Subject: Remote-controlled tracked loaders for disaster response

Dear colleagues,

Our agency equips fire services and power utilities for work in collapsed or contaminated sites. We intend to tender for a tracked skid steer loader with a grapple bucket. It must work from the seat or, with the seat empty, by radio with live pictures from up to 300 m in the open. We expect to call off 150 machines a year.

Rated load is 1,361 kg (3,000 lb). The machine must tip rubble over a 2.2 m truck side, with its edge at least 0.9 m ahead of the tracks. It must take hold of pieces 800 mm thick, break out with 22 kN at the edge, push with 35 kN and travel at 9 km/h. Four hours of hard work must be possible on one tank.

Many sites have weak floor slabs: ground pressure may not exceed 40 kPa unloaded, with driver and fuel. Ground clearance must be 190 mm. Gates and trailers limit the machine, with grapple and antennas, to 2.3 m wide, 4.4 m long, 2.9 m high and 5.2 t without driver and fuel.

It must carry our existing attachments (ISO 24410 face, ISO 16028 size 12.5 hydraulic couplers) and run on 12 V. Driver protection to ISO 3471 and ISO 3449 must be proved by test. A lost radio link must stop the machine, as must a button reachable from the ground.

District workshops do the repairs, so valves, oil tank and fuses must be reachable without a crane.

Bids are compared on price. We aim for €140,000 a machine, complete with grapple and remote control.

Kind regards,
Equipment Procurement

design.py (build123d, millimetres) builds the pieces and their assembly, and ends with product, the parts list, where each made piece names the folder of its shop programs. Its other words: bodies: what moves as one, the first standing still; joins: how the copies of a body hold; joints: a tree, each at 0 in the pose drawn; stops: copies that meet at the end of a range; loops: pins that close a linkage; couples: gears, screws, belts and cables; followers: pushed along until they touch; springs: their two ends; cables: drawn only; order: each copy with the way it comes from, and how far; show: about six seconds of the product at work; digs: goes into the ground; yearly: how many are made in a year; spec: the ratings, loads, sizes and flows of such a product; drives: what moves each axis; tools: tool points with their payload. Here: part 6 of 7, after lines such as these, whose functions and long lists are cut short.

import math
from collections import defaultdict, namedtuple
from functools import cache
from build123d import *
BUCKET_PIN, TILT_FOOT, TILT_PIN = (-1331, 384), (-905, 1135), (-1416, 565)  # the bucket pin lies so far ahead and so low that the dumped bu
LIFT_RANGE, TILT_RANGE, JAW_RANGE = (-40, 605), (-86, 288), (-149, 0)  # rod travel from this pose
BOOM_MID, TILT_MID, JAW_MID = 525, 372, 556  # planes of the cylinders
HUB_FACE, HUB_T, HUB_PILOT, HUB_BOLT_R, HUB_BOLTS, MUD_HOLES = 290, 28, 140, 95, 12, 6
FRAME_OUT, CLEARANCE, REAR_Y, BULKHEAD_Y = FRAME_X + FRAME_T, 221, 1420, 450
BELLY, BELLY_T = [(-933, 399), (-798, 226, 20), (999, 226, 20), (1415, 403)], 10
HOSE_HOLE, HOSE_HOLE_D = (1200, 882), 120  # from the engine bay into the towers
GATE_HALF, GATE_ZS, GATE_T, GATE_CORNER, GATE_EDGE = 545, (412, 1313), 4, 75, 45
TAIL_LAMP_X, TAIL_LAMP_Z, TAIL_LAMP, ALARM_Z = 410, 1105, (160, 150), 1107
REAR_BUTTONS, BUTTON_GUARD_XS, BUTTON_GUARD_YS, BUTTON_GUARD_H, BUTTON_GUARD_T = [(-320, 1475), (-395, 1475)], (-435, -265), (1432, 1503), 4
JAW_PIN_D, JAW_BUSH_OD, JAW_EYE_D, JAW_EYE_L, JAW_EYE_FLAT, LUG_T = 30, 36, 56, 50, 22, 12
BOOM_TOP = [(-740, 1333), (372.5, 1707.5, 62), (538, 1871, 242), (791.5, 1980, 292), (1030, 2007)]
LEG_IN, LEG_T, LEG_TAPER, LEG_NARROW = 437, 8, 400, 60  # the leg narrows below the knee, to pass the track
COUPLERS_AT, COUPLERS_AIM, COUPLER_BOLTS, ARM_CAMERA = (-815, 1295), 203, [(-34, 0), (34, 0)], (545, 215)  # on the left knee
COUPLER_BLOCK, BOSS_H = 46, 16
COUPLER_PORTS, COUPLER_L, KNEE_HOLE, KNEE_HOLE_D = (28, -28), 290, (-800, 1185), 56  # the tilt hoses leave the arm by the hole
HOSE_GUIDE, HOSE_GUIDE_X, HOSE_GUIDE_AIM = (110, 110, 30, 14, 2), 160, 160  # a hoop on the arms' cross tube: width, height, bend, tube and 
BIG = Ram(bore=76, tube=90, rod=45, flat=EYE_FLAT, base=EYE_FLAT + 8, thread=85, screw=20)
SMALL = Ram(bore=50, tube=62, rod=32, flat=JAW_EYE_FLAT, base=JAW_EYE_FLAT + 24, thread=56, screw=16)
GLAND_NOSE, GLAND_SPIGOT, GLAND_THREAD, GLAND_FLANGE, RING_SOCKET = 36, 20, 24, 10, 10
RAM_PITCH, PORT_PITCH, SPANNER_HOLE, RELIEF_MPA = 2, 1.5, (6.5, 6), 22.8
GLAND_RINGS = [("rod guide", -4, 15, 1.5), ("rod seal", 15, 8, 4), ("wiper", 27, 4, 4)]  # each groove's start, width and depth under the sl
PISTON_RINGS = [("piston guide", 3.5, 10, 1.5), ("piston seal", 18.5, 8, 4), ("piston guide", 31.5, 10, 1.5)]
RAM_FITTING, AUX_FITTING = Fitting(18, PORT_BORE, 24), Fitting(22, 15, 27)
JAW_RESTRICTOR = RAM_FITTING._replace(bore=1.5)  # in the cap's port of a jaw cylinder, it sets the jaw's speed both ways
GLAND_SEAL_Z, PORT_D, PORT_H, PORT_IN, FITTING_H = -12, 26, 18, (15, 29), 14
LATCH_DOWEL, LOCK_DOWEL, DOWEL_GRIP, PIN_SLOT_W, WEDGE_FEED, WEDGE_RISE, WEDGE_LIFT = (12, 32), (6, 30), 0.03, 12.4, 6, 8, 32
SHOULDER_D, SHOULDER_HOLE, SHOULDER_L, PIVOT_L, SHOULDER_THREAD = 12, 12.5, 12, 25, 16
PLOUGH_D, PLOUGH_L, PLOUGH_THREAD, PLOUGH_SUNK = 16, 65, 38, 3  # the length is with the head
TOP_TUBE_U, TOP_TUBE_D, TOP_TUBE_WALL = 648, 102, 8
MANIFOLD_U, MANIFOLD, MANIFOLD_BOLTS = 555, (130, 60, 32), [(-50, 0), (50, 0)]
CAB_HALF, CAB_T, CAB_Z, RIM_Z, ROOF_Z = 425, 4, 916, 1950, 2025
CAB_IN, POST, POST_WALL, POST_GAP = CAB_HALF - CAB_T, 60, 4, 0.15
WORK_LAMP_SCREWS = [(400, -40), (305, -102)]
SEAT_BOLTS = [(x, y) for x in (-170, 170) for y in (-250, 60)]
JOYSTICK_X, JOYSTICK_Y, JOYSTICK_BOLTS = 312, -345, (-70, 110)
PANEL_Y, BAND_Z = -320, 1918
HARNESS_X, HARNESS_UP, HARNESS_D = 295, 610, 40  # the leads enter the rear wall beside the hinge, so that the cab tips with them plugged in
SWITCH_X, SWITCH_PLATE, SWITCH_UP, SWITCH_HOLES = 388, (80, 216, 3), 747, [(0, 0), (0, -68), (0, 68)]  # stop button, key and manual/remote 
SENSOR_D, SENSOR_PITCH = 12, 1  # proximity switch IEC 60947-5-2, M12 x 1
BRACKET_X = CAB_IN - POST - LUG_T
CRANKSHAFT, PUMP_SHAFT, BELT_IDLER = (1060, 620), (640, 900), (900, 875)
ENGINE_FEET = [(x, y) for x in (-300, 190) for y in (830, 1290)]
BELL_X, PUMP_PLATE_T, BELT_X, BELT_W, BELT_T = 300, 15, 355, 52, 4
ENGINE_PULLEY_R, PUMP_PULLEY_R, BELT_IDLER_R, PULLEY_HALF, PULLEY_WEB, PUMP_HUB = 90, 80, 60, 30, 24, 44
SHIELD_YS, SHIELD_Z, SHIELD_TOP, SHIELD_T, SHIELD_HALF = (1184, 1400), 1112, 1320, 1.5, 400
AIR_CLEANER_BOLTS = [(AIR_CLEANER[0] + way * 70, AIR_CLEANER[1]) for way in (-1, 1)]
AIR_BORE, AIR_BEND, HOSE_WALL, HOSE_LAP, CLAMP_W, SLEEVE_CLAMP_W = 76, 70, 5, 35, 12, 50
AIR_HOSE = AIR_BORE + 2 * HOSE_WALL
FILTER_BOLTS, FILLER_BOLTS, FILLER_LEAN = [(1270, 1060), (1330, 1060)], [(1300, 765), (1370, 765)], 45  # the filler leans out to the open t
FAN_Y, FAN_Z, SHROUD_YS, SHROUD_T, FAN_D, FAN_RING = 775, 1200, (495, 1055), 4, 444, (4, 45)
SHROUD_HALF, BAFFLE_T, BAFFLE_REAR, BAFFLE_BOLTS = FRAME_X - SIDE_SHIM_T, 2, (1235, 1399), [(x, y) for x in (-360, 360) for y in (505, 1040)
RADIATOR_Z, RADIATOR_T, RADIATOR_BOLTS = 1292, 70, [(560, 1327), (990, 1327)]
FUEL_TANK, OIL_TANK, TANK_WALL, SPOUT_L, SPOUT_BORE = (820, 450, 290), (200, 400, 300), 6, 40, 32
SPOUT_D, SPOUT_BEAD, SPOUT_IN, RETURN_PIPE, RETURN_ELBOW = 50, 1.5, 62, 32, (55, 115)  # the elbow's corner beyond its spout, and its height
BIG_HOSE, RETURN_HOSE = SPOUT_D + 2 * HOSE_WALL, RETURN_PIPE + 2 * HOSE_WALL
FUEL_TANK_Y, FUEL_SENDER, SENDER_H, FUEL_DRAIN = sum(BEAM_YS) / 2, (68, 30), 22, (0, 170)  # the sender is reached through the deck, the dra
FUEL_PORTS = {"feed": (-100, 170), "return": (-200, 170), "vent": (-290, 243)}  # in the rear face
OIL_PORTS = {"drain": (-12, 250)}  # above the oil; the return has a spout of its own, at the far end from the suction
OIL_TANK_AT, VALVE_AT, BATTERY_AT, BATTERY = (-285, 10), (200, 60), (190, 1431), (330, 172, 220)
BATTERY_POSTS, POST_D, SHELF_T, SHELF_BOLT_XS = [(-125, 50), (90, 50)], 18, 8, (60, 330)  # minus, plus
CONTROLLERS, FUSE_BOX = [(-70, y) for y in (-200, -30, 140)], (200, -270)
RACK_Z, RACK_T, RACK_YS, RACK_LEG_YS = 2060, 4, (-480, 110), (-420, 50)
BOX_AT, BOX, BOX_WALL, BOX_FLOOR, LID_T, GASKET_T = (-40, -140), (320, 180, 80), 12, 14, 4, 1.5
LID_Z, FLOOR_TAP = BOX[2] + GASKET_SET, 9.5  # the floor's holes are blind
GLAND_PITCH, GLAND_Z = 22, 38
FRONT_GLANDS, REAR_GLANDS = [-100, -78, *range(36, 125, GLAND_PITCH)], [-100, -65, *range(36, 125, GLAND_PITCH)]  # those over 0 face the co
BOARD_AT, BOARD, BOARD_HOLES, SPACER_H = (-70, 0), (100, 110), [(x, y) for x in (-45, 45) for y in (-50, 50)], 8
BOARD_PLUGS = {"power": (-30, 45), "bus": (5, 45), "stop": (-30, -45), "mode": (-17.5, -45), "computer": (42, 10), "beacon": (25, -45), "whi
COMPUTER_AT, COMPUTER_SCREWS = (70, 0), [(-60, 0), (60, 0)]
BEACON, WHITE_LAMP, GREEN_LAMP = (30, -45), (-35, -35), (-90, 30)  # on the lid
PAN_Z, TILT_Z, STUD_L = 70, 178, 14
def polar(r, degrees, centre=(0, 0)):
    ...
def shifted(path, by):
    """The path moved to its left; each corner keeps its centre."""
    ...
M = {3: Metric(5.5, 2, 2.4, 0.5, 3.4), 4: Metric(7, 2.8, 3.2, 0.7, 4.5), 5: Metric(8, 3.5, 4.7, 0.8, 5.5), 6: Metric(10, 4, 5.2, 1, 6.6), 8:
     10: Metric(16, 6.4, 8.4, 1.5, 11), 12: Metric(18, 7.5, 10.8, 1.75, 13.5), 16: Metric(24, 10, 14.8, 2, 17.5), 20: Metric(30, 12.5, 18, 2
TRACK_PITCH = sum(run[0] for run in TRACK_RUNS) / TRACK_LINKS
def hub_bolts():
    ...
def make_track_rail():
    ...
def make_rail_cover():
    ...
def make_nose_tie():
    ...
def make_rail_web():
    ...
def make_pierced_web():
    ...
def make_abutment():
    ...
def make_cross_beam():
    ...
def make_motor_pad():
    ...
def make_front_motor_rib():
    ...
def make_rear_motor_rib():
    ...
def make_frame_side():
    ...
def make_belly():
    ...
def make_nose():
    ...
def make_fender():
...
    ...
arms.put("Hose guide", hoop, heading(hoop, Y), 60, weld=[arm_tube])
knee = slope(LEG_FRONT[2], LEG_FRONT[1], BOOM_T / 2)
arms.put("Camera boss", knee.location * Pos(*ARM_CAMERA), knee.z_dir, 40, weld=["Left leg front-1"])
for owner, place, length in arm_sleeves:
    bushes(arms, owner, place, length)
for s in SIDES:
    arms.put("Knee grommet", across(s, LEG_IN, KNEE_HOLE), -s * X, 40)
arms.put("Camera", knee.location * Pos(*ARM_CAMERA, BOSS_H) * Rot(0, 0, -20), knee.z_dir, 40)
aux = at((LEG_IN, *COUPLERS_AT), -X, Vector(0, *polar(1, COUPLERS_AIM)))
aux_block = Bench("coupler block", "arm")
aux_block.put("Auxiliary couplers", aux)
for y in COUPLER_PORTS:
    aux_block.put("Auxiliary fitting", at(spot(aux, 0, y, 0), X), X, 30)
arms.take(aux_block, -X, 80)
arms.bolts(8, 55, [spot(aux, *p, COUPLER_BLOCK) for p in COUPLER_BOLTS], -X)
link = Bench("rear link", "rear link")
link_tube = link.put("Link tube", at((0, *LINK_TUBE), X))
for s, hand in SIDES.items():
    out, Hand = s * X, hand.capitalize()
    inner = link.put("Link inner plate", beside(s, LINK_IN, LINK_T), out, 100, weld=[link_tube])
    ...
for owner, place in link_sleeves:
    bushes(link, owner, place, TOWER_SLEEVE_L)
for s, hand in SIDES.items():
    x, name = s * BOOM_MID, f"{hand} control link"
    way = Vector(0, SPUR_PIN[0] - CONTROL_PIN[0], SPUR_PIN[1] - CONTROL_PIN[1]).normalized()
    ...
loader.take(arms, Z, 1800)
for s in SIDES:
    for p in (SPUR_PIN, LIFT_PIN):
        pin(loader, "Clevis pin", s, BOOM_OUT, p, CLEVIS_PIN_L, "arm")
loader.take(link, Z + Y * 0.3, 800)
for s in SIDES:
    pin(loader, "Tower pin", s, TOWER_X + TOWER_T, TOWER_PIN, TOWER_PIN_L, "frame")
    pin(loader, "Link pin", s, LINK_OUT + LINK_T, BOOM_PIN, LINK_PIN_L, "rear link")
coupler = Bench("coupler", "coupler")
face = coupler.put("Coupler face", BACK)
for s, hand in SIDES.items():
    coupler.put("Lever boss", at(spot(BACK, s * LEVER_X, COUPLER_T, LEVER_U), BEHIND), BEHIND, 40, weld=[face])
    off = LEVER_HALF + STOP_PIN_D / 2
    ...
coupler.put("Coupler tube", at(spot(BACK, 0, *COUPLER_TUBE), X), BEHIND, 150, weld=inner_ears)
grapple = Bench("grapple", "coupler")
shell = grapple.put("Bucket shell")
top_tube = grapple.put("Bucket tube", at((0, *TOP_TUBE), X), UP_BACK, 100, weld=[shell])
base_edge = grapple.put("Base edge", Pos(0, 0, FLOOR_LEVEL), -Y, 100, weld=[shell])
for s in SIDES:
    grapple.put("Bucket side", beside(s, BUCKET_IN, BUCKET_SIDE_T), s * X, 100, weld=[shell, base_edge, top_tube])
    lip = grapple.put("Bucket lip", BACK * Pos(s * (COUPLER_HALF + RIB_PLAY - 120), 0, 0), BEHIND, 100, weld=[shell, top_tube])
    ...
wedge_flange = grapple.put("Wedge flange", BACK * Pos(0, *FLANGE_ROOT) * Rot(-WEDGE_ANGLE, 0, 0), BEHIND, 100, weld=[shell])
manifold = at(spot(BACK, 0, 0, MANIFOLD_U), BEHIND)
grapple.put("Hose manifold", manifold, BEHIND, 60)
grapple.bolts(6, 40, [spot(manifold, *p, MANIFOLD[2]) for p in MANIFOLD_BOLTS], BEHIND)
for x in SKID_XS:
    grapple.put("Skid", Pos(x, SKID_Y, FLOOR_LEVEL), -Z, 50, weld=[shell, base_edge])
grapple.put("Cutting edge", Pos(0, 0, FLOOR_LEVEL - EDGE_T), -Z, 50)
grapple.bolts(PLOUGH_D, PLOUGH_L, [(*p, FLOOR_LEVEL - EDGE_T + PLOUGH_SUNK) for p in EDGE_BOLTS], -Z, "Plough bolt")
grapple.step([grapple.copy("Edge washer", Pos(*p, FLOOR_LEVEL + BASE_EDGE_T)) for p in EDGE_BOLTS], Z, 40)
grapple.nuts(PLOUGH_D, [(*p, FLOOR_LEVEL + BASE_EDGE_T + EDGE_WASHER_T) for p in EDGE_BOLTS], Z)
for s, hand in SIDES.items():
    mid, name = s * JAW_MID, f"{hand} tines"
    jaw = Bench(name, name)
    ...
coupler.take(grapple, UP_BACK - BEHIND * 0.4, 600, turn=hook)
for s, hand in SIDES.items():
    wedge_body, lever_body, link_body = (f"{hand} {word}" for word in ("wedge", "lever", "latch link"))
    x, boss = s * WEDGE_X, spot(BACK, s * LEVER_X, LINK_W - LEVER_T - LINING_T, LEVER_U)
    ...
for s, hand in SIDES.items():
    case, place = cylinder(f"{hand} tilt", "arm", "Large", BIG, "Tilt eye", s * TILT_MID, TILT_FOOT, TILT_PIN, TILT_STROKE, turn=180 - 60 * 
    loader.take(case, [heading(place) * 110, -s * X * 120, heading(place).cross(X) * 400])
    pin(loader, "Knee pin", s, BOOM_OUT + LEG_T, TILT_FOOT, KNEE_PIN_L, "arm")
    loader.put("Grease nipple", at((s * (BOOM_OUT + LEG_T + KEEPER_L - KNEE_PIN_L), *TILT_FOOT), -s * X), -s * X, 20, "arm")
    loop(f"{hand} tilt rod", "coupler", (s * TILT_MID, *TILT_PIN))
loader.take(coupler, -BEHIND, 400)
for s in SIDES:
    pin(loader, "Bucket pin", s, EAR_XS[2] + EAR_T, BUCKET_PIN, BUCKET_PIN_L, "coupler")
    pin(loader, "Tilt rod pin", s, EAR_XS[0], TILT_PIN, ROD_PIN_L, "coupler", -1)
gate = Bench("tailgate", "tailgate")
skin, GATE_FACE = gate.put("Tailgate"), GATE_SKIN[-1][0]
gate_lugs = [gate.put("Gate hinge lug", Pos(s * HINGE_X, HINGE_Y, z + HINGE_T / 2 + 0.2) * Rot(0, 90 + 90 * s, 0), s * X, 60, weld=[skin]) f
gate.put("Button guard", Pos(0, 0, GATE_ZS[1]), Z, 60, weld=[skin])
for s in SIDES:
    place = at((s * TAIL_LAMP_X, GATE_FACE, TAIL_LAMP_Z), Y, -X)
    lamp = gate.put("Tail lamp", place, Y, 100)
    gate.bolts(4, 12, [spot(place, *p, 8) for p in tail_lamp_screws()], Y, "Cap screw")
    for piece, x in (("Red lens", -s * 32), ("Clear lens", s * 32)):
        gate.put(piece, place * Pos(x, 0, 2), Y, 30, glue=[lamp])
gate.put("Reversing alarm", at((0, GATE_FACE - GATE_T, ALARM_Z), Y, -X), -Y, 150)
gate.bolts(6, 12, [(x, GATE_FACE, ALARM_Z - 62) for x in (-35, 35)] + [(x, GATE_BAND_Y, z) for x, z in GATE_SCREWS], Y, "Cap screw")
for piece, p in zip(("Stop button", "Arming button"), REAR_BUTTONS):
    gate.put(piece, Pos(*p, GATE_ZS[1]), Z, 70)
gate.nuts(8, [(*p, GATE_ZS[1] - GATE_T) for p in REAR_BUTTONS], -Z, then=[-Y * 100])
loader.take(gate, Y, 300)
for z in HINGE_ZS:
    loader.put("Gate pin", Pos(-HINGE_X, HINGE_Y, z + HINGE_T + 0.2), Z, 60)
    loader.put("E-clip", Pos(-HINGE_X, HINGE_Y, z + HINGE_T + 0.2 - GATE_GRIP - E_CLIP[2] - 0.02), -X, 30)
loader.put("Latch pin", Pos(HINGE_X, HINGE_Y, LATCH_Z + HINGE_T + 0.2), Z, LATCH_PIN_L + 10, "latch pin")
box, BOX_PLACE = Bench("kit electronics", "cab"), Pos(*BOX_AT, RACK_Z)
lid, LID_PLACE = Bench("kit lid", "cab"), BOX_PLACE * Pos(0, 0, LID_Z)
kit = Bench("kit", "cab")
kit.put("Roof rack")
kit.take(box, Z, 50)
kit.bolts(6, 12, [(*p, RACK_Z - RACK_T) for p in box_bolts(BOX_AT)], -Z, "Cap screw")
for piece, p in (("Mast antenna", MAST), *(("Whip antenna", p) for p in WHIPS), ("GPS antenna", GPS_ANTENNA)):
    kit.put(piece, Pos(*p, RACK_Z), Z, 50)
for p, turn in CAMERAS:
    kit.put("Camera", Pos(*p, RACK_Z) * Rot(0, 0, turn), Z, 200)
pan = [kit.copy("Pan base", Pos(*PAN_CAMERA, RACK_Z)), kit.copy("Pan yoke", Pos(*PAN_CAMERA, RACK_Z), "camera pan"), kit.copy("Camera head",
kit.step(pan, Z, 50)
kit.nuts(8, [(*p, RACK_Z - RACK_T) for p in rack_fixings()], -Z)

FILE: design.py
DRIVES += [{"joint": joint, "by": pair, "rated": 2, "peak": 3, "speed": 60} for joint, pair in (("camera pan", pan[:2]), ("camera tilt", pan[1:]))]
loader.take(kit, Z, 200)
for s in SIDES:
    loader.bolts(8, 16, [(s * (CAB_HALF + RACK_T), y, BAND_Z) for y in RACK_LEG_YS], s * X, body="cab")
    for y in RACK_LEG_YS:
        loader.nuts(8, [(s * CAB_IN, y, BAND_Z)], -s * X, then=[-Z * 170, Y * (-250 - y), -Z * 80, -s * X * 300, -Y * 900], body="cab")

# ================================================================ pieces
S355, S235, IRON, ALLOY, SHEET_ALU = "structural steel S355", "mild steel S235", "ductile iron", "alloy steel 42CrMo4", "aluminium 5052-H32"
WHITE, BLACK, ORANGE, GREY, KHAKI = "#f0f0ec paint", "#1d1e21 paint", "#dc3a1e paint", "#5a5f66 paint", "#3b3a36 paint"
MADE = {
    (S355, WHITE): """Frame side, Belly, Belly cover, Nose, Fender, Control lug, Tower plate, Tower wall, Bulkhead, Top bar, Engine rail, Deck, Battery shelf, End stop, Fender gusset, Front motor rib, Rear motor rib, Cab boss, Camera boss, Tower hinge lug, Keeper collar,
        Cab hinge cheek, Pin collar, Spacer collar, Boom plate, Boom top, Boom bottom, Boom back, Knee packer, Leg inner plate, Left leg plate, Right leg plate, Left leg front, Right leg front,
        Left leg back, Right leg back, Arm tube, Arm tube cap, Arm sleeve, Toe sleeve, Knee tube, Knee hood, Knee ear, Link tube, Link inner plate, Left link plate, Right link plate, Left link back, Right link back, Tower sleeve""",
    (S355, KHAKI): "Cross beam, Motor pad, Track rail, Rail cover, Nose tie, Rail web, Pierced web, Abutment, Idler cheek, Idler slider, Yoke arm, Yoke back, Push rod, Axle cap",
    (S355, BLACK): """Control link, Prop boss, Wide eye, Tilt eye, Jaw eye, Lift barrel, Tilt barrel, Jaw barrel, Large cap, Small cap, Large head ring, Small head ring, Port boss, Guard post,
        Coupler face, Coupler inner ear, Coupler middle ear, Coupler outer ear, Coupler tube, Ear collar, Tilt stop, Stop pin, Lower wedge guide, Upper wedge guide, Lever boss, Latch lever, Latch link, Bucket shell,
        Bucket side, Bucket tube, Bucket lip, Bucket rib, Wedge flange, Skid, Jaw hinge lug, Ram lug, Rod lug, Rod shield, Tine, Tine sleeve, Jaw tube, Left gusset, Right gusset,
        Pump plate, Cab hinge lug, Gas spring boss, Seat bar bracket, Seat bar arm, Front post, Rear post, Front header, Rear header, Roof rail""",
    (S355, "chrome"): "Lift rod, Tilt rod, Jaw rod",
    (S235, BLACK): "Step, Ram guard, Guard end, Switch plate, Cab side, Cab floor, Cab rear wall, Brow plate, Grab handle, Seat bar, Belt guard, Fan shroud, Fan ring, Air baffle, Oil tank strap, Battery strap",
    (S235, GREY): "Grille",
    (S235, WHITE): "Foot wall, Hose guide",
    (S235, "zinc steel"): "Axle shim, Side shim",
    ("stainless steel 430", "steel"): "Heat shield",
    ("stainless steel 304", "steel"): "Exhaust pipe",
    (S235, ORANGE): "Arm prop, Gate hinge lug, Button guard",
    ("steel DC01", ORANGE): "Tailgate",
    ("steel DC01", BLACK): "Cab roof",
    (IRON, KHAKI): "Track roller, Rear idler, Front idler",
    (IRON, "blackened steel"): "Large gland, Small gland, Large piston, Small piston",
    (ALLOY, KHAKI): "Sprocket",
    (ALLOY, "blackened steel"): "Wheel axle, Idler axle, Clevis pin, Link pin, Tower pin, Tilt rod pin, Knee pin, Bucket pin, Jaw pin, Wedge",
    ("steel C45", "zinc steel"): "Gate pin, Latch pin, Engine pulley, Pump pulley",
    (S355, "zinc steel"): "Pulley washer",
    ("phosphor bronze", "bronze"): "Wheel bush, Pivot bush, Jaw bush",
    ("spring steel", "blackened steel"): "Wedge spring",
    ("HDPE", "#e6e0c8 plastic"): "Fuel tank",
    ("PA6", "#e6e0c8 plastic"): "Oil tank",
    (SHEET_ALU, BLACK): "Roof rack, Kit lid",
    ("aluminium 6061-T6", BLACK): "Kit housing",
    ("rubber EPDM", "black rubber"): "Lid gasket, Lamp gasket",
    ("FR4", "green"): "Interface board",
}
PIECES = {name: {"folder": name.lower().replace(" ", "_"), "material": material, "finish": finish}
          for (material, finish), names in MADE.items() for name in map(str.strip, names.split(","))}


def thread(d, start, way, depth, male=False, pitch=None):
    return {"male": male, "d": d, "pitch": pitch or M[d].pitch, "from": xyz(start), "to": xyz(Vector(start) + way * depth)}


def tapped(d, points, way, depth):
    return [thread(d, p, way, depth) for p in points]


def buy(name, what, finish, kg, material="steel", threads=(), **words):
    PIECES[name] = {"bought": what, "finish": finish, "material": material, "grams": round(1000 * kg, 1), **({"threads": list(threads)} if threads else {}), **words}


for size, ram in (("Large", BIG), ("Small", SMALL)):
    PIECES[f"{size} gland"]["threads"] = [thread(ram.thread, (0, 0, 1), Z, GLAND_THREAD - 6, True, RAM_PITCH)]
    PIECES[f"{size} head ring"]["threads"] = [thread(ram.thread, (0, 0, 0), Z, GLAND_THREAD, False, RAM_PITCH)]
    for ring, _, width, depth in GLAND_RINGS + PISTON_RINGS:
        inside = ram.bore - 2 * depth if "piston" in ring else ram.rod
        what, material = (f"split {ring} ring of bronze-filled tape", "PTFE") if "guide" in ring else (f"hydraulic {ring} ring 40 MPa", "TPU")
        buy(f"{size} {ring}", f"{what} {inside:g} x {inside + 2 * depth:g} x {width}", "#2a4f8a plastic", 0.01, material, flexible="guide" in ring)
for name in PLACES:
    kind, _, size = name.rpartition(" ")
    if standard := {"Bolt": "ISO4017", "Cap screw": "ISO4762", "Nut": "ISO4032", "O-ring": "ORING"}.get(kind):
        PIECES[name] = {"bought": f"{standard} {size}"}
PIECES["E-clip"], PIECES["Cable gland"], PIECES["Screw plug"] = {"bought": "DIN6799 12"}, {"bought": "GLAND M12"}, {"bought": "ISO4026 M6x8"}
buy("Circlip", "circlip DIN 471 30 x 1.5", "blackened steel", 0.003, "spring steel", flexible=True)
buy("Grease nipple", "grease nipple DIN 71412 M6", "zinc steel", 0.003, threads=[thread(6, (0, 0, 0), -Z, 5.5, True)])

for name, size, kg in (("Hose fitting", RAM_FITTING, 0.05), ("Auxiliary fitting", AUX_FITTING, 0.06), ("Restrictor fitting", JAW_RESTRICTOR, 0.07)):
    orifice = f" and fixed orifice {size.bore}" if size is JAW_RESTRICTOR else ""
    buy(name, f"straight hydraulic fitting ISO 9974 M{size.thread} x 1.5 with face seal{orifice}", "zinc steel", kg, threads=[thread(size.thread, (0, 0, 0), -Z, 12, True, PORT_PITCH)])
for name, hole in (("Tower", HOSE_HOLE_D), ("Knee", KNEE_HOLE_D), ("Cab", HARNESS_D)):
    buy(f"{name} grommet", f"rubber grommet {hole}", "black rubber", hole / 5000, "rubber EPDM")
buy("Tank bushing", "push-in tank bushing 24 with hose barb", "black rubber", 0.02, "rubber NBR")
buy("Tank pad", "self-adhesive closed-cell foam strip 30 x 15, 380 long, squeezed to 10", "black rubber", 0.03, "foam")
buy("Strap pad", "self-adhesive closed-cell foam strip 30 x 15, 300 long, squeezed to 10", "black rubber", 0.024, "foam")
buy("Stop pad", "self-adhesive closed-cell foam pad 50 x 40 x 4.5, squeezed to 3", "black rubber", 0.002, "foam")
buy("Foot wall seal", "push-on edge trim with sponge bulb, 672 long", "black rubber", 0.1, "rubber EPDM")
buy("Sight glass", "push-in oil sight glass 24 in its rubber seat", "#c9a23a plastic", 0.02, "rubber NBR")
buy("Oil cap", "push-in filler neck 40 with breather cap", "black rubber", 0.06, "rubber NBR")
buy("Drain plug", "expanding tank drain plug 24", "black rubber", 0.03, "rubber NBR")
buy("Fuel sender", "tubular fuel level sensor 12 V, 275 long, in its push-in rubber seat 40", "black rubber", 0.18, "rubber NBR")
for name, length in (("Shoulder screw", SHOULDER_L), ("Pivot screw", PIVOT_L)):
    buy(name, f"shoulder screw ISO 7379 12 x {length} M10", "blackened steel", 0.025 + length / 1100, threads=[thread(10, (0, 0, 0), -Z, SHOULDER_THREAD, True)])
buy("Friction washer", "friction lining washer 40 x 12.5 x 2", "#4a3a2a plastic", 0.004, "phenolic laminate")
buy("Disc spring stack", "six disc springs DIN 2093 28 x 12.2 x 1.5 in series, 13.5 free", "blackened steel", 0.035, "spring steel")
buy("Track", "rubber track belt 450 x 86 x 55 with steel cords and forged bars", "#202020 rubber", 245, "rubber NR")
buy("Face seal ring", "ring of a metal face seal 92 x 70 with its rubber toric", "steel", 0.15, "rubber NBR")
PIECES["Latch dowel"], PIECES["Lock dowel"] = ({"bought": f"ISO2338 {d}x{length}"} for d, length in (LATCH_DOWEL, LOCK_DOWEL))
buy("Base edge", "weld-on bucket base edge, rolled single-bevel section 250 x 25, 80 inches long, 8 holes at 10 inches", BLACK, 90, S355)
buy("Cutting edge", "bolt-on bucket cutting edge, rolled single-bevel section 198 x 20, 80 inches long, 8 countersunk square holes 17.5 at 10 inches", "steel", 57, "wear steel 450 HB")
buy(f"Plough bolt M{PLOUGH_D}x{PLOUGH_L}", f"plough bolt M{PLOUGH_D} x {PLOUGH_L} class 10.9, countersunk No. 3 head with square neck", "blackened steel", 0.11,
    threads=[thread(PLOUGH_D, (0, 0, PLOUGH_THREAD - PLOUGH_L), -Z, PLOUGH_THREAD, True)])
PIECES["Edge washer"] = {"bought": f"ISO7089 M{PLOUGH_D}"}
for name, kg in (("Adjuster ram", 1.5), ("Track adjuster", 5.6), ("Recoil spring", 13), ("Recoil head", 3.9)):
    buy(name, "track adjuster unit: grease ram actuator 48 x 65 with fill and bleed valves, and recoil spring preloaded to 46 kN", KHAKI, kg)

MOTOR = "radial piston hydraulic motor 980 cm3 34.5 MPa with spring-applied disc brake and speed pickup"
for part, kg in (("bearing housing", 20), ("cam ring", 6), ("rear housing", 22), ("brake housing", 4.5), ("brake piston", 1.3), ("brake spring", 0.3), ("distributor", 3.5), ("face seal", 0.5),
                 ("piston block", 4.5), ("brake disc", 0.2), ("fixed disc", 0.3), ("bearing cup", 0.6), ("bearing cone", 1.1), ("piston", 0.27), ("shaft", 25)):
    buy("Motor " + part, MOTOR, KHAKI if "housing" in part or part == "cam ring" else "steel", kg)
PIECES["Motor shaft"]["threads"] = tapped(16, [(*p, HUB_FACE) for p in hub_bolts()], -Z, HUB_T)

ENGINE, PUMP = "diesel engine 3.8 L turbo 60 kW at 2400 rpm with starter motor 12 V and alternator 90 A", "tandem axial piston pump 2 x 46 cm3 34.5 MPa with 12 V servo valves"
buy("Engine", ENGINE, "#27465a paint", 270, "cast iron", tapped(12, [(BELL_X, *p) for p in bell_bolts()], -X, 30) + tapped(10, [(x, y - CRANKSHAFT[0], MUFFLER_FOOT - CRANKSHAFT[1]) for x, y in MUFFLER_BOLTS], -Z, 25))
buy("Flywheel", ENGINE, "steel", 32, threads=tapped(10, [(*p, PULLEY_X) for p in pulley_bolts()], -Z, 25))
buy("Engine mount", "rubber engine mount ring 68 x 30", "black rubber", 0.12, "rubber NR")
buy("Rebound ring", "rubber rebound ring 56 x 12", "black rubber", 0.03, "rubber NR")
buy("Engine mount sleeve", "flanged mount sleeve 20 x 57", "zinc steel", 0.15)
buy("Cab mount sleeve", "flanged mount sleeve 20 x 28", "zinc steel", 0.11)
buy("Drive pump", PUMP, BLACK, 58, "cast iron", tapped(12, [(BELL_X, *p) for p in pump_bolts()], -X, 25) + tapped(12, [(-125, *p) for p in pump_bolts()], X, 24))
buy("Pump shaft", PUMP, "steel", 0.55, threads=tapped(10, [(0, 0, PULLEY_X + PUMP_HUB - 1)], -Z, 25))
buy("Gear pump", "double gear pump 80 L/min 22.8 MPa, work and charge", BLACK, 13, "cast iron")
for name, kg in (("Tensioner base", 0.4), ("Tensioner arm", 2.2), ("Idler pulley", 2)):
    buy(name, "automatic belt tensioner: damped spring torque hinge 100 N m, arm 185, idler 120 x 56 on ball bearings", "zinc steel", kg)
buy("Drive belt", "banded V-belt 3/5VX", "black rubber", 0.9, "rubber CR")
buy("Guard stud", "hexagon spacer stud M10 / M8", "zinc steel", 0.13, threads=[thread(10, (0, 0, 0), -Z, 12, True), thread(8, (0, 0, GUARD_X - PLATE_X), -Z, 20)])
buy("Muffler", "spark arrester muffler 144 x 705, 60 ports", "#2c2a28 paint", 12, threads=tapped(6, [(*p, SHIELD_Z) for p in SHIELD_BOLTS], Z, 14))
buy("Air cleaner", "dry air cleaner 164 x 300, 76 ports, with dust and water ejector", "black plastic", 2.5, "PP", tapped(10, [(*p, 0) for p in wall_bolts(AIR_CLEANER_BOLTS)], Z, 16))
buy("Intake hose", "air intake elbow hose, 76 bore", "black rubber", 0.55, "rubber EPDM")
buy("Snorkel", "air intake hose, 76 bore, 277 long", "black rubber", 0.4, "rubber EPDM")
buy("Exhaust clamp", "wrap-round exhaust band clip for a butt joint, 60 x 50 x 0.8", "steel", 0.08, "stainless steel 304", flexible=True)
buy("Hose end", "fuel and oil suction hose, 50 bore: its end on a spout", "black rubber", 0.04, "rubber NBR")
buy("Return elbow", "reducing elbow hose, 50 to 32 bore", "black rubber", 0.17, "rubber NBR")
for d in (RETURN_HOSE, BIG_HOSE, AIR_HOSE):
    buy(f"Hose clamp {d}", f"worm-drive hose clip DIN 3017 for {d}, band 12 x 0.8", "steel", (d + 38) / 4000, "stainless steel 304", flexible=d > RETURN_HOSE)
buy("Oil filter", "spin-on hydraulic filter with head", "white paint", 2.2, threads=tapped(10, [(*p, 0) for p in wall_bolts(FILTER_BOLTS)], Z, 16))
buy("Fuel filler", "fuel filler neck with cap", "#1f9a55 plastic", 0.4, "PA6", tapped(10, [(*p, 0) for p in wall_bolts(FILLER_BOLTS)], Z, 16))
buy("Fan motor", "hydraulic fan motor 3 kW with 430 fan", BLACK, 4.5, threads=tapped(8, [(*p, 0) for p in fan_bolts()], Z, 16))
buy("Fan", "hydraulic fan motor 3 kW with 430 fan", "black plastic", 1.2, "PA6-GF30")
buy("Radiator", "radiator 832 x 560 x 70", "aluminium", 17, "aluminium",
    [thread(10, (s * (SHROUD_HALF - SHROUD_T), y, z - RADIATOR_Z), -s * X, 22) for s in SIDES for y, z in RADIATOR_BOLTS] + tapped(8, [(*p, RADIATOR_T) for p in cooler_bolts()], -Z, 20)
    + tapped(6, [(*p, RADIATOR_T) for p in BAFFLE_BOLTS], -Z, 14))
buy("Oil cooler", "oil cooler 680 x 380 x 40", "aluminium", 8, "aluminium")
buy("Battery", "starter battery 12 V 100 Ah group 31", "black plastic", 27, "PP")
buy("Terminal fuse", "battery terminal clamp with fuse 12 V 100 A", "#b02018 plastic", 0.12, "brass")
buy("Control valve", "three-spool control valve 80 L/min with 12 V spool actuators, relief and lock valves", BLACK, 22, "cast iron")
buy("Controller", "CAN machine controller 12 V", "aluminium", 0.9, "aluminium")
buy("Fuse box", "fuse and relay box 12 V 100 A with main and lamp relays", "black plastic", 0.9, "PA6-GF30")
buy("Hose manifold", "hydraulic tee manifold with six ports", "zinc steel", 1.7)
buy("Auxiliary couplers", "flat-face quick coupler block ISO 16028 12.5", "zinc steel", 3.2, threads=[thread(AUX_FITTING.thread, (0, y, 0), Z, 15, pitch=PORT_PITCH) for y in COUPLER_PORTS])

buy("Cab isolator", "rubber cab isolator 56 x 12", "black rubber", 0.03, "rubber NR")
CAB_PIVOT, GAS_SPRING = "rubber pivot bush 42 x 20 on a steel sleeve 30 x 16.2 x 32", "gas spring 14 / 28, stroke 260, 1500 N, with a safety lock that holds it extended"
buy("Cab bush", CAB_PIVOT, "black rubber", 0.03, "rubber NR")
buy("Cab bush sleeve", CAB_PIVOT, "zinc steel", 0.125)
buy("Gas spring tube", GAS_SPRING, BLACK, 0.55)
buy("Gas spring rod", GAS_SPRING, "chrome", 0.45)
buy("Seat bar sensor", "inductive proximity switch M12 x 1, 12 V", "zinc steel", 0.03, "brass", [thread(SENSOR_D, (0, 0, 0), -Z, LUG_T + 1, True, SENSOR_PITCH)])
GLAZING = "push-out window: safety glass 644 x 284 x 5 in its rubber glazing seal"
buy("Rear window", GLAZING, "clear", 2.3, "glass")
buy("Window seal", GLAZING, "black rubber", 0.6, "rubber EPDM")
buy("Roof window", "laminated safety glass 476 x 376 x 5", "clear", 2.2, "glass")
buy("Seat", "suspension seat with belt and presence switch 12 V", "#2b2c30 plastic", 22, "PVC", tapped(8, [(*p, 0) for p in SEAT_BOLTS], Z, 20))
buy("Joystick", "two-axis CAN joystick 12 V in its console", "black plastic", 2, "PA6-GF30", tapped(8, [(0, y, 0) for y in JOYSTICK_BOLTS], Z, 18))
buy("Instrument panel", "instrument panel 12 V", "black plastic", 0.6, "ABS", tapped(6, [(y - PANEL_Y, 0, 0) for y, _ in panel_bolts()], Z, 14))
for s, hand in SIDES.items():
    buy(f"{hand.capitalize()} work lamp", f"{hand} work lamp 12 V 35 W", "#d4d6d8 plastic", 0.35, "PC", tapped(5, [(s * x, y, -CAB_T / 2) for x, y in WORK_LAMP_SCREWS], -Z, 14))
buy("Tail lamp", "rear lamp unit 12 V 35 W", "black plastic", 0.5, "PC")
buy("Red lens", "red lens 52 x 96", "#6e1420 plastic", 0.03, "PC")
buy("Clear lens", "fluted lens 52 x 96", "#dcdcdc plastic", 0.03, "PC")
buy("Reversing alarm", "reversing alarm 12 V 3 W", "black plastic", 0.4, "PA6-GF30", tapped(6, [(x, -62, 0) for x in (-35, 35)], -Z, 14))

buy("Board spacer", "nylon spacer 6 x 3.2 x 8", "white plastic", 0.0002, "PA6")
buy("Vent plug", "membrane vent M12 x 1.5, IP67", "black plastic", 0.003, "PA6", [thread(12, (0, 0, 0), -Z, 10, True, 1.5)])
buy("Radio computer", "radio modem and video computer 12 V 15 W", "aluminium", 0.7, "aluminium")
STUD, PAN_TILT = [thread(8, (0, 0, 0), -Z, STUD_L, True)], "pan-tilt zoom camera 12 V 12 W with two gear motors"
for name, what, finish, kg in (("Mast antenna", "video antenna 2.4 GHz", "black plastic", 0.7), ("Whip antenna", "command antenna 900 MHz", "black plastic", 0.3),
                               ("Amber beacon", "amber LED beacon 12 V 4 W, IP67", "#ff8410 plastic", 0.3), ("White lamp", "white LED status lamp 12 V 1 W, IP67", "#e8e8e8 plastic", 0.1),
                               ("Green lamp", "green LED status lamp 12 V 1 W, IP67", "#1f7a4a plastic", 0.1), ("Stop button", "emergency stop button 12 V 2 A", "#c0281e plastic", 0.15),
                               ("Key switch", "key switch 12 V 15 A", "black plastic", 0.12), ("GPS antenna", "GPS antenna 1575 MHz", "black plastic", 0.1),
                               ("Mode switch", "manual/remote selector switch 12 V 2 A", "black plastic", 0.1), ("Arming button", "arming push button 12 V 2 A", "#2a4f8a plastic", 0.05),
                               ("Camera", "bullet camera 12 V 3 W on ball mount", "#aab6c0 paint", 0.55), ("Pan base", PAN_TILT, "#2a2b2e paint", 1.1)):
    buy(name, what, finish, kg, "aluminium" if "paint" in finish else "PC", STUD)
buy("Pan yoke", PAN_TILT, "#2a2b2e paint", 0.9, "aluminium")
buy("Camera head", PAN_TILT, "#55585a paint", 0.8, "aluminium")

JAWS_OPEN = {f"{hand} jaw": JAW_RANGE[0] for hand in SIDES.values()}

# ================================================================ hoses and cables
CABLES = []


def cable(d, *legs, finish="black rubber"):
    """Each leg is a body and the corners of a run that is clipped to it, bent at three diameters; from leg to leg the cable hangs free."""
    through = []
    for body, *corners in legs:
        corners = [Vector(p) for p in corners]
        ways = [(q - p).normalized() for p, q in zip(corners, corners[1:])]
        stops = [(corners[0], ways[0])]
        for p, a, b in zip(corners[1:], ways, ways[1:]):
            reach = 3.1 * d * math.tan(math.radians(a.get_angle(b)) / 2)
            stops += [(p - a * reach, a), (p + b * reach, b)]
        through += [[body, [round(c, 2) for c in p], xyz(way)] for p, way in [*stops, (corners[-1], ways[-1])]]
    CABLES.append({"d": d, "finish": finish, "through": through})


def run(d, *corners, **words):
    cable(d, ("frame", *corners), **words)


def in_cab(d, *corners):
    cable(d, ("cab", *corners))


def into_port(name, k, d, lead, aside=Vector()):
    """The end of a hose on a cylinder: it runs along the barrel, and turns into port k."""
    place, along, out = RAMS[name]
    elbow = spot(place, 0, out + 3.2 * d, along[k])
    return (f"{name} barrel", elbow + aside - heading(place) * lead, elbow, spot(place, 0, out, along[k]))


# Outside diameters of two-wire hoses EN 857 2SC. Lift and tilt: 12.7 bore, 5 m/s at 38 L/min. Pump and auxiliary: 16 bore, 6.6 m/s at 80 L/min. Cooler: 19 bore. Jaws: 10 bore
HOSE, AUX_HOSE, COOLER_HOSE, JAW_HOSE = 20, 24, 28, 17
DRIVE_HOSE = 28  # four-spiral hose EN 856 4SP, 16 bore, for 35 MPa
LEAD, RED = 6, "#b02018 plastic"
VALVE_TOP, BATTERY_TOP, PLUG_TOP, PLUG_Z = DECK_TOP + 138, SHELF_TOP + BATTERY[2] + POST_D, DECK_TOP + 66, DECK_TOP + 28
GATEWAY, DRIVE_CONTROLLER, ENGINE_CONTROLLER = (y for _, y in CONTROLLERS)
MINUS, PLUS = inside_box(BATTERY_AT, BATTERY_POSTS)


def at_tank(place, size, port, *outs):
    """Points on the axis of a port in a tank's rear face, so far outside it."""
    return [spot(place, port[0], size[1] / 2 + out, port[1]) for out in outs]


# Hydrostatic drive: two hoses from each pump section to its motor
for s, pump_ports in ((1, ((130, 610), (130, 670))), (-1, ((-65, 585), (-65, 630)))):
    for y, (x, under) in zip((465, 535), pump_ports):
        run(DRIVE_HOSE, (s * 395, y, 668), (s * 395, y, 789), (x, under, 689), (x, under, 810))
    # Charge oil lets the brake off, and the case drains to the tank
    run(10, (s * 305, 500, 566), (85 + 12 * s, 500, 566), (85 + 12 * s, 570, 690), (85 + 12 * s, 570, 825))
    run(12, (s * 305, 500, 526), (-190, 500, 526), (-190, 320, 526), (-190, 320, 789), *at_tank(OIL_PLACE, OIL_TANK, OIL_PORTS["drain"], 75, 30))
run(12, (-60, 552, 860), (-60, 505, 860), (-60, 485, 772), *at_tank(OIL_PLACE, OIL_TANK, OIL_PORTS["drain"], 65, 30))

# Working circuit: tank, gear pump, valve, cooler, filter and back to the tank; the pump's second section turns the fan, and then charges the drive pumps
run(BIG_HOSE, suction_tip, (suction_tip.X, PUMP_SHAFT[0], suction_tip.Z), (suction_tip.X, PUMP_SHAFT[0], 845))
run(AUX_HOSE, (-170, 585, 875), (-170, 480, 875), (30, 310, 850), (30, 250, 600), (30, 110, 600), (110, 110, 600))
(inlet, outlet), y = COOLER_HOSE_XS, COOLER_HOSE_Y
run(COOLER_HOSE, (290, 110, 600), (380, 110, 600), (380, 110, 842), (inlet, y, 812), (inlet, y, 1490), (inlet, 650, 1490), (inlet, 650, 1402))
run(COOLER_HOSE, (outlet, 650, 1402), (outlet, 650, 1490), (outlet, y, 1490), (outlet, y, 1060), (-402, 700, 1010), (-402, 800, 965), (-402, 1090, 965), (-402, 1215, 1060), (-402, 1255, 1060))
run(RETURN_PIPE, (-365, 1255, 1060), (-365, 1215, 1060), (-365, 1090, 965), (-365, 760, 965), (-365, 520, 870), (-380, -200, 870), (elbow_top.X, elbow_top.Y, 870), elbow_top - Z * HOSE_LAP, finish="zinc steel")
for x, z, port in ((-270, 955, -15), (85, 975, 15)):
    run(12, (x, 640, z), (x, 640, 1155), (port, FAN_Y - 30, 1155), (port, FAN_Y - 30, FAN_Z))

# Lift, tilt and auxiliary lines run side by side from the valve into the towers; tilt and auxiliary go on up the rear links and through the arms
LEFT_TRUNK, TRUNK_XS = [(300, 770), (420, 675), (760, 675), (830, HOSE_HOLE[1]), HOSE_HOLE], {"auxiliary": 240, "tilt": 264, "lift": 286}
LINK_LANES = {"tilt": (475, 496), "auxiliary": (519, 544), "camera": (561,)}
EYE_LANE, BARREL_LANE = 9, 46  # of a jaw's hoses, from its cylinder's plane
BOOM_MOUTH_ZS = {"tilt": (1198, 1220), "auxiliary": (1308, 1275)}


def left_trunk(x, up):
    """Under the drive hoses, over the flywheel's housing and out through the frame's side."""
    *path, (y, z, _) = shifted(LEFT_TRUNK, up)
    y += TRUNK_XS["tilt"] - x
    return [Vector(p) for p in (*((x, *q[:2]) for q in path), (x, y, z), (FRAME_OUT + 40, y, z))]


def from_valve(s, spool, k):
    """From a spool's front (0) or rear (1) port into a tower; the front port's hose lies above the other."""
    n, up = list(TRUNK_XS).index(spool) - 1, 13 - 26 * k
    x, y = VALVE_AT[0] + 58 * n, VALVE_AT[1] - 35 + 70 * k
    if s > 0:
        trunk = left_trunk(TRUNK_XS[spool], up)
    else:
        lane, hole, low, high = -380 - 22 * n, HOSE_HOLE[0] + 16 - 22 * n, 822 + up, HOSE_HOLE[1] + up
        trunk = [Vector(p) for p in ((-60, 60 - 110 * n, low), (-130 - 24 * n, 400 - 12 * n, low), (lane, 520 - 14 * n, low - 25), (lane, 760, low - 25), (lane, 880, high), (lane, hole, high), (-FRAME_OUT - 40, hole, high))]
    return [Vector(x, y, VALVE_TOP), Vector(x, y, trunk[0].Z), *trunk]


def up_link(x, start, rise):
    """The legs in the tower, where the hose turns up at x = rise, and in the rear link, where the lanes lie side by side in a loose bow that feeds both pivots."""
    *start, last = start
    return ("frame", *start, (rise, last.Y, last.Z), (rise, last.Y, 1000), (x, last.Y + 45, 1080), (x, 1330, 1180), (x, 1285, 1235)), ("rear link", (x, 1210, 1500), (x, 1250, 1590), (x, 1140, 1660), (x, 1140, 1705))


def to_knee(s, spool, k, way_out, *end):
    """From the valve on through the arm, to where the hose turns inward."""
    lane, wide = s * LINK_LANES[spool][k], s * (BOOM_MID + 5 + 25 * k)
    x, mouth = lane + s * 10, (wide, -715, BOOM_MOUTH_ZS[spool][k])
    return (*up_link(lane, from_valve(s, spool, k), s * (505 + 26 * k)),
            ("arm", (x, 1082, 1890), (x, 985, 1872), (x, 800, 1880), (x, 600, 1700), (x, 330, 1570), (x, -500, mouth[2] + 70), mouth, (wide, *way_out), *end))


for s, hand in SIDES.items():
    for k, lead in enumerate((-64, 200)):
        cable(HOSE, ("frame", *from_valve(s, "lift", 1 - k)), into_port(f"{hand} lift", k, HOSE, lead))
        y, z = polar(11, 280 - 180 * k, KNEE_HOLE)
        cable(HOSE, *to_knee(s, "tilt", k, (y, z), (s * (LEG_IN - 20), y, z)), into_port(f"{hand} tilt", k, HOSE, 64 + 400 * k, -s * X * 50 * k))
for k, y in enumerate(COUPLER_PORTS):
    behind, x = spot(aux, 0, y, -FITTING_H), 36 * k - 18
    cable(AUX_HOSE, *to_knee(1, "auxiliary", k, (behind.Y, behind.Z), behind))
    # The grapple's hose drops through the guide and hangs in a loop at the coupler's pivot, so that it keeps its length from full rollback to full dump
    lane, apart, bight = HOSE_GUIDE_X + 84 - 36 * k, Vector(-16, 19, 20) * k, Vector(0, BUCKET_PIN[0] + 66, BUCKET_PIN[1] + 28 * k)
    arch = [Vector(495, -1235 + 50 * k, 1030 - 20 * k), Vector(500, -1244, 880) + apart, Vector(lane, -1250 + apart.Y, 880 + apart.Z)]
    cable(AUX_HOSE, ("arm", spot(aux, COUPLER_L, y, 25), spot(aux, COUPLER_L + 70 - 30 * k, y, 25), *arch, (lane, -1205, 660), (lane, -1205, 625)),
          ("coupler", bight + X * (x + 76), bight + X * x, *(spot(BACK, x, 112, MANIFOLD_U - down) for down in (150, 0)), spot(manifold, x, 0, MANIFOLD[2])))
    # A jaw's hoses pass over the cylinder's eye and under its guard, one down each side of the barrel, so that they slacken as the jaw opens
    for s, hand in SIDES.items():
        w, u, way = MANIFOLD[2] / 2, MANIFOLD_U - 15, s * (1 - 2 * k)
        place, along, out = RAMS[f"{hand} jaw"]
        over, under, middle = -(SMALL.tube + JAW_HOSE) / 2 - 1, out + 3.2 * JAW_HOSE, sum(along) / 2
        on_barrel = [(EYE_LANE, over, 0), (EYE_LANE, over, SMALL.base), (BARREL_LANE, over, middle), (BARREL_LANE, under, middle), (0, under, along[k]), (0, out, along[k])]
        cable(JAW_HOSE, ("coupler", spot(BACK, s * MANIFOLD[0] / 2, w, u + 30 * k), *(spot(BACK, s * JAW_MID + way * EYE_LANE, TOP_TUBE_D / 2 + 27 + 22 * k, TOP_TUBE_U - 18 - down) for down in (3.4 * JAW_HOSE, 0))),
              (f"{hand} jaw barrel", *(spot(place, 0, down, z) + X * way * aside for aside, down, z in on_barrel)))

# Engine: fuel filler, vent, feed with its dip tube, and return; then coolant
run(BIG_HOSE, filler_tip, (filler_tip.X, filler_tip.Y, 474), (filler_tip.X, 400, 474), fuel_tip + Y * 60, fuel_tip)
run(8, *at_tank(FUEL_PLACE, FUEL_TANK, FUEL_PORTS["vent"], 30, 75), (-315, 230, 515), (-412, 330, 515), (-412, 400, 495), (-412, 1275, 495), (-412, 1275, 730), (-380, 1311, 730))
feed, back = (at_tank(FUEL_PLACE, FUEL_TANK, FUEL_PORTS[port], -55, 30, 645) for port in ("feed", "return"))
run(10, (feed[0].X, feed[0].Y, CLEARANCE + BELLY_T + TANK_WALL + 1), feed[0], feed[2], (feed[2].X, feed[2].Y, 540), (feed[2].X, 910, 540))
run(8, *back[1:], (back[2].X, back[2].Y, 508), (back[2].X, 910, 508))
for x, z in ((-225, 1070), (180, 1060)):
    run(32, (x, 1155, z), (x, 1155, 1327), (x, SHROUD_YS[1], 1327))

# Supply rails
#   12 V from the battery (100 Ah) and the alternator (90 A): starter 400 A by its own 50 mm2 cable, the engine as the return, strapped to the frame
#   12 V to the fuse box, behind 100 A on the battery's post: the kit, 7.5 A, through the key switch; with the key off, the kit is dead and the main relay open
#   12 V switched, from that relay: the gateway controller 25 A on 4 mm2 (it draws 17), the other two 15 A each; each lead has its own return core
#   12 V for the lamps, from two relays in the fuse box that the gateway works: work lamps 10 A, rear lamps and alarm 10 A (each pair draws 6)
#   5 V, 0.5 A, from the interface board's regulator: its processor and bus driver
#   Oil: drive pumps 2 x 120 L/min at 34.5 MPa, gear pump 80 L/min at 22.8 MPa
# Drivers and inputs
#   Track motors: the drive controller, by a lead to each pump servo (2 A), and one to each motor's brake valve (2 A) and speed pickup
#   Lift, tilt and jaw cylinders: the gateway controller, by a lead to each spool's actuator (5 A)
#   Engine and its oil-driven fan: the engine controller, by one lead to the fuel solenoid, glow relay and sensors
#   Joysticks and panels: the gateway controller, through the cab's rear wall; work lamps: the fuse box, the same way; rear lamps and alarm: the fuse box, past the tailgate's hinge
#   Fuel sender: the engine controller, which puts the level on the bus for the panels and the radio
#   Seat bar sensor and seat switch: the gateway controller, which takes no joystick command, and keeps spools and brakes shut for it, unless both are made
#   Pan-tilt camera (1 A), five cameras and four antennas: the radio computer, each by its own lead and gland
#   Beacon and status lamps: the interface board's three low-side drivers
#   Stop buttons, in the cab and on the tailgate: in series with the coils of the board's two relays, whose contacts in series hold the main relay in;
#     open, the engine stops, the spools lock and the brakes close
#   Manual/remote selector in the cab, and arming button on the tailgate: the board's mode plug. At manual the board's bus driver is held silent, so that no radio command
#     reaches the loader, and the relays need no link. At remote the radio is obeyed only ten seconds after the arming button is pressed, with the seat empty
run(14, (*PLUS, BATTERY_TOP), (*PLUS, 750), (130, 1400, 750), (130, 1335, 710), (130, 1301, 710), finish=RED)
run(14, (*MINUS, BATTERY_TOP), (*MINUS, 740), (-30, 1330, 720), (-30, 1210, 720))
run(10, (-60, 1210, 520), (-60, ENGINE_FEET[-1][1], 520), (-60, ENGINE_FEET[-1][1], MOUNT_Z))
run(8, (90, 1297, 850), (90, 1335, 850), (90, 1335, 710), (90, 1301, 710), finish=RED)
run(10, (PLUS[0] + 35, PLUS[1], BATTERY_TOP + 21), (PLUS[0] + 35, PLUS[1], 750), (405, 1390, 720), (405, 1340, 520), (405, 760, 520), (405, 660, 480), (345, 380, 480), (345, 310, PLUG_Z),
    (345, -175, PLUG_Z), (250, -175, PLUG_Z), (250, -215, PLUG_Z), finish=RED)
for k, y in enumerate((GATEWAY, DRIVE_CONTROLLER, ENGINE_CONTROLLER)):
    run(8, (145 + 15 * k, -215, PLUG_Z), (145 + 15 * k, -185 + 10 * k, PLUG_Z), (60 - 20 * k, -185 + 10 * k, PLUG_Z + 10 * k), (40 - 10 * k, y, 635), (-38, y, 635), (-38, y, PLUG_TOP))
    x = VALVE_AT[0] + 58 * (k - 1)
    run(LEAD, (-50, GATEWAY - 12 + 12 * k, PLUG_TOP), (-50, GATEWAY - 12 + 12 * k, 660), (x, -165, 660), (x, -165, DECK_TOP + 70), (x, -130, DECK_TOP + 70))
for s, servo in ((1, 190), (-1, -20)):
    x = -70 + 8 * s
    run(LEAD, (x, DRIVE_CONTROLLER - 10, PLUG_TOP), (x, DRIVE_CONTROLLER - 10, 880), (servo - 40, 490, 880), (servo, 490, 995), (servo, 545, 995))
    run(LEAD, (x, DRIVE_CONTROLLER + 10, PLUG_TOP), (x, DRIVE_CONTROLLER + 10, 650), (x, 260, 650), (x, 340, 555), (s * 395, 340, 555), (s * 395, 416, 570))
run(8, (-95, ENGINE_CONTROLLER, PLUG_TOP), (-95, ENGINE_CONTROLLER, 650), (-90, 220, 650), (-40, 400, 540), (-40, 910, 600))
sender = spot(FUEL_PLACE, *FUEL_SENDER, FUEL_TANK[2] + SENDER_H)
run(5, sender, (sender.X, sender.Y, 680), (-104, ENGINE_CONTROLLER - 10, 680), (-104, ENGINE_CONTROLLER - 10, PLUG_TOP))
cable(8, ("frame", (130, -300, PLUG_Z), (-168, -300, PLUG_Z), (-168, 300, PLUG_Z), (-165, 400, 540), (-165, 740, 540), (-406, 760, 540), (-406, 1200, 540), (-412, 1380, 540), (-400, 1400, 620)),
      ("tailgate", (-480, 1480, 900), (-480, 1470, TAIL_LAMP_Z), (-TAIL_LAMP_X, 1470, TAIL_LAMP_Z), (-TAIL_LAMP_X, 1501, TAIL_LAMP_Z)))
for start, end in ((-TAIL_LAMP_X + 40, -20), (20, TAIL_LAMP_X - 40)):
    cable(LEAD, ("tailgate", (start, 1501, TAIL_LAMP_Z), (start, 1475, TAIL_LAMP_Z), (end, 1475, TAIL_LAMP_Z), (end, 1501, TAIL_LAMP_Z)))


def into_cab(s, lane, start, *inside):
    """A lead from the deck up the bulkhead, in a loop beside the cab's hinge, and through a grommet of the rear wall; seven lie in one grommet."""
    x, (right, up) = s * (HARNESS_X + 7 * (lane - 3)), polar(8 * (lane > 0), 60 * lane)
    outer, inner = (rear_plane.from_local_coords((s * HARNESS_X + right, HARNESS_UP + up, depth)) for depth in (-30, 45))
    return ("frame", *start, (start[-1][0], start[-1][1], 884), (x, 330, 884), (x, BULKHEAD_Y - 8, 884), (x, BULKHEAD_Y - 8, 1380)), ("cab", outer, inner, *inside)


def to_switch(k, angle, *outs):
    """Points so far from the middle of the cab's stop button (0), key switch (1) or selector (2), on the line of a lead into its base."""
    return [spot(switch_place, *polar(out, angle, SWITCH_HOLES[k]), 14) for out in outs]


for s in SIDES:
    down, up = [(s * HARNESS_X, 300, 965)], [(s * 350, 255, 1620), (s * 350, 205, 1936)]
    ends = [[*down, (s * HARNESS_X, JOYSTICK_Y + 140, 965)], [*up, (s * 385, -200, 1928), (s * 385, PANEL_Y + 55, 1928)], [*up, (s * 340, -480, 1936), (s * 340, -540, 1924), (s * 340, -575, 1912)]]
    if s < 0:
        ends.append([*down, (-100, 170, 945), (-100, 100, 945)])
    else:
        ends.append([(HARNESS_X, 270, 1360), (405, BAR_SENSOR[0], 1360), (405, *BAR_SENSOR), (BRACKET_X + LUG_T + 18, *BAR_SENSOR)])
    for lane, end in enumerate(ends):
        lamp_feed = [(190 + 10 * s, y, PLUG_Z) for y in (-325, -350)]
        cable(LEAD, *into_cab(s, lane, lamp_feed if lane == 2 else [(-75 + 9 * s, GATEWAY + 12 - 8 * lane, PLUG_TOP)], *end))
# The key switch's feed from the fuse box; the stop circuit from the tailgate's button to the cab's, and the arming button's lead to the selector
cable(6.5, *into_cab(1, 4, [(160, -325, PLUG_Z), (160, -350, PLUG_Z)], (HARNESS_X, 320, 1380), (-400, 275, 1380), *to_switch(1, -40, 70, 28)))
for k, (s, lane, inside) in enumerate(((-1, 4, [(-310, 270, 1400), (-408, 240, 1395), *to_switch(0, -30, 70, 28)]),
                                       (1, 5, [(HARNESS_X, 320, 1392), (-405, 275, 1392), (-408, 150, 1410), *to_switch(2, -30, 70, 28)]))):
    (x, y), z = REAR_BUTTONS[k], 555 + 7 * k
    to_deck = [(-400 + 7 * k, 1392, 620), (-412, 1380, z), (-406, 760, z), (-150, 740, z), (-140, 400, z - 10), (-150 + 7 * k, 235, 650)]
    cable(5, ("tailgate", (x, y, GATE_ZS[1] - STUD_L), (x, y, 1220 + 20 * k), (-470, 1458 - 7 * k, 1190), (-470, 1472 - 7 * k, 900)), *into_cab(s, lane, to_deck, *inside))
# The knee camera's lead is clipped along the top of the arm
x = ARM_CAMERA[0]

cable(LEAD, *up_link(*LINK_LANES["camera"], [(-100, GATEWAY + 12, PLUG_TOP), (-100, GATEWAY + 12, 738), (100, 200, 738), *left_trunk(TRUNK_XS["tilt"] - 12, -31)], 560),
      ("arm", (572, 1105, 1930), *((x, y, z + 10) for y, z, *_ in ((1085, 2012), *BOOM_TOP[:0:-1])), (x, -380, 1470), (x, -520, 1480), (x, -760, 1425), knee.from_local_coords((x, ARM_CAMERA[1] + 70, 12)),
       knee.from_local_coords((x, ARM_CAMERA[1] + 26, BOSS_H + 4))))


def gland(x, way):
    """The start of a lead inside the kit's housing, out through a gland of the front (-1) or rear (1) wall."""
    inside = [(x, way * 55, GLAND_Z)] if x > 0 else [(x, way * 46, GLAND_Z - 5), (x, way * 58, GLAND_Z)]
    return [spot(BOX_PLACE, *p) for p in (*inside, (x, way * (BOX[1] / 2 + 44), GLAND_Z))]


LOW = RACK_Z + 6
for x, corners in zip(FRONT_GLANDS[2:], ([(-4, -295, RACK_Z + GLAND_Z)], [(-30, -274, LOW), (-315, -276, LOW)], [(-60, -272, LOW + 12), (-200, -378, LOW)], [(62, -332, RACK_Z + GLAND_Z)], [(315, -278, LOW)])):
    in_cab(5, *gland(x, -1), *corners)
for x, corners in zip(REAR_GLANDS[2:5] + REAR_GLANDS[6:], ([(-60, 10, LOW), (-170, 32, LOW)], [(0, 50, LOW), (-99, 68, LOW)], [(90, 25, LOW), (175, 36, LOW)], [(385, -10, LOW), (376, -403, LOW)])):
    in_cab(5, *gland(x, 1), *corners)


def up_to_kit(k, x, way):
    """A lead out through the grid of the cab's right side, up it, and over the rack to a gland."""
    y, x_out, z = -406 - 7 * k, -CAB_HALF - 8.5, 1508
    over = [(x_out, -100 + 20 * k, LOW + 8), (-200, 8 * k - 8, LOW + 8 + 8 * k)] if way > 0 else [(x_out, -350, LOW + 8), (-250, -320, LOW + 8)]
    return [(-390, y, z), (x_out, y, z), (x_out, y, 1560), (x_out, y + 36, 2020), *over, *gland(x, way)[::-1]]


# The kit's supply from the key switch, its bus, the arm camera's video, its stop circuit and its mode inputs
in_cab(6.5, *to_switch(1, -90, 28, 60), *up_to_kit(0, REAR_GLANDS[0], 1))
for k, (d, x) in enumerate(((6.5, REAR_GLANDS[1]), (5, REAR_GLANDS[5])), 1):
    cable(d, *into_cab(-1, 4 + k, [(-100, GATEWAY + 12 - 12 * k, PLUG_TOP)], (-310, 280, 1385 - 10 * k), (-395, 240, 1380 - 10 * k), *up_to_kit(k, x, 1)))
in_cab(5, *to_switch(0, 0, 28, 75), (-385, -380, 1540), *up_to_kit(3, FRONT_GLANDS[0], -1))
in_cab(5, *to_switch(2, 0, 28, 85), (-378, -372, 1545), *up_to_kit(4, FRONT_GLANDS[1], -1))
for name, p in (("beacon", BEACON), ("white", WHITE_LAMP), ("green", GREEN_LAMP)):
    plug, top = inside_box(BOARD_AT, [BOARD_PLUGS[name]])[0], LID_Z + LID_T - STUD_L
    in_cab(3, *(spot(BOX_PLACE, *q) for q in ((*p, top), (*p, 61), (*plug, 61), (*plug, GLAND_Z - 7))))
plug = inside_box(BOARD_AT, [BOARD_PLUGS["computer"]])[0]
in_cab(4, *(spot(BOX_PLACE, *q) for q in ((*plug, GLAND_Z - 7), (*plug, 46), (COMPUTER_AT[0] - 54, plug[1] + 10, 46))))

if __name__ == "__main__":
    assembly = Compound(children=[
        PLACES["Belly"][0] * make_belly(),  # Belly-1
        *[place * make_frame_side() for place in PLACES["Frame side"]],  # Frame side
        *[place * make_cross_beam() for place in PLACES["Cross beam"]],  # Cross beam
        *[place * make_engine_rail() for place in PLACES["Engine rail"]],  # Engine rail
        PLACES["Nose"][0] * make_nose(),  # Nose-1
        PLACES["Bulkhead"][0] * make_bulkhead(),  # Bulkhead-1
        PLACES["Top bar"][0] * make_top_bar(),  # Top bar-1
        *[place * make_motor_pad() for place in PLACES["Motor pad"]],  # Motor pad
        *[place * make_fender() for place in PLACES["Fender"]],  # Fender
        *[place * make_control_lug() for place in PLACES["Control lug"]],  # Control lug
        *[place * make_keeper_collar() for place in PLACES["Keeper collar"]],  # Keeper collar
        *[place * make_fender_gusset() for place in PLACES["Fender gusset"]],  # Fender gusset
        *[place * make_cab_boss() for place in PLACES["Cab boss"]],  # Cab boss
        *[place * make_cab_hinge_cheek() for place in PLACES["Cab hinge cheek"]],  # Cab hinge cheek
        *[place * make_gas_spring_boss() for place in PLACES["Gas spring boss"]],  # Gas spring boss
        *[place * make_spacer_collar() for place in PLACES["Spacer collar"]],  # Spacer collar
        *[place * make_tower_wall() for place in PLACES["Tower wall"]],  # Tower wall
        *[place * make_front_motor_rib() for place in PLACES["Front motor rib"]],  # Front motor rib
        *[place * make_rear_motor_rib() for place in PLACES["Rear motor rib"]],  # Rear motor rib
        *[place * make_tower_plate() for place in PLACES["Tower plate"]],  # Tower plate
        *[place * make_pin_collar() for place in PLACES["Pin collar"]],  # Pin collar
        *[place * make_tower_hinge_lug() for place in PLACES["Tower hinge lug"]],  # Tower hinge lug
        *[place * make_track_rail() for place in PLACES["Track rail"]],  # Track rail
        *[place * make_rail_cover() for place in PLACES["Rail cover"]],  # Rail cover
        *[place * make_abutment() for place in PLACES["Abutment"]],  # Abutment
        *[place * make_pierced_web() for place in PLACES["Pierced web"]],  # Pierced web
        *[place * make_rail_web() for place in PLACES["Rail web"]],  # Rail web
        *[place * make_nose_tie() for place in PLACES["Nose tie"]],  # Nose tie
        *[place * make_tank_pad() for place in PLACES["Tank pad"]],  # Tank pad
        PLACES["Fuel tank"][0] * make_fuel_tank(),  # Fuel tank-1
        *[place * make_tank_bushing() for place in PLACES["Tank bushing"]],  # Tank bushing
        PLACES["Deck"][0] * make_deck(),  # Deck-1
        PLACES["Foot wall"][0] * make_foot_wall(),  # Foot wall-1
        *[place * make_end_stop() for place in PLACES["End stop"]],  # End stop
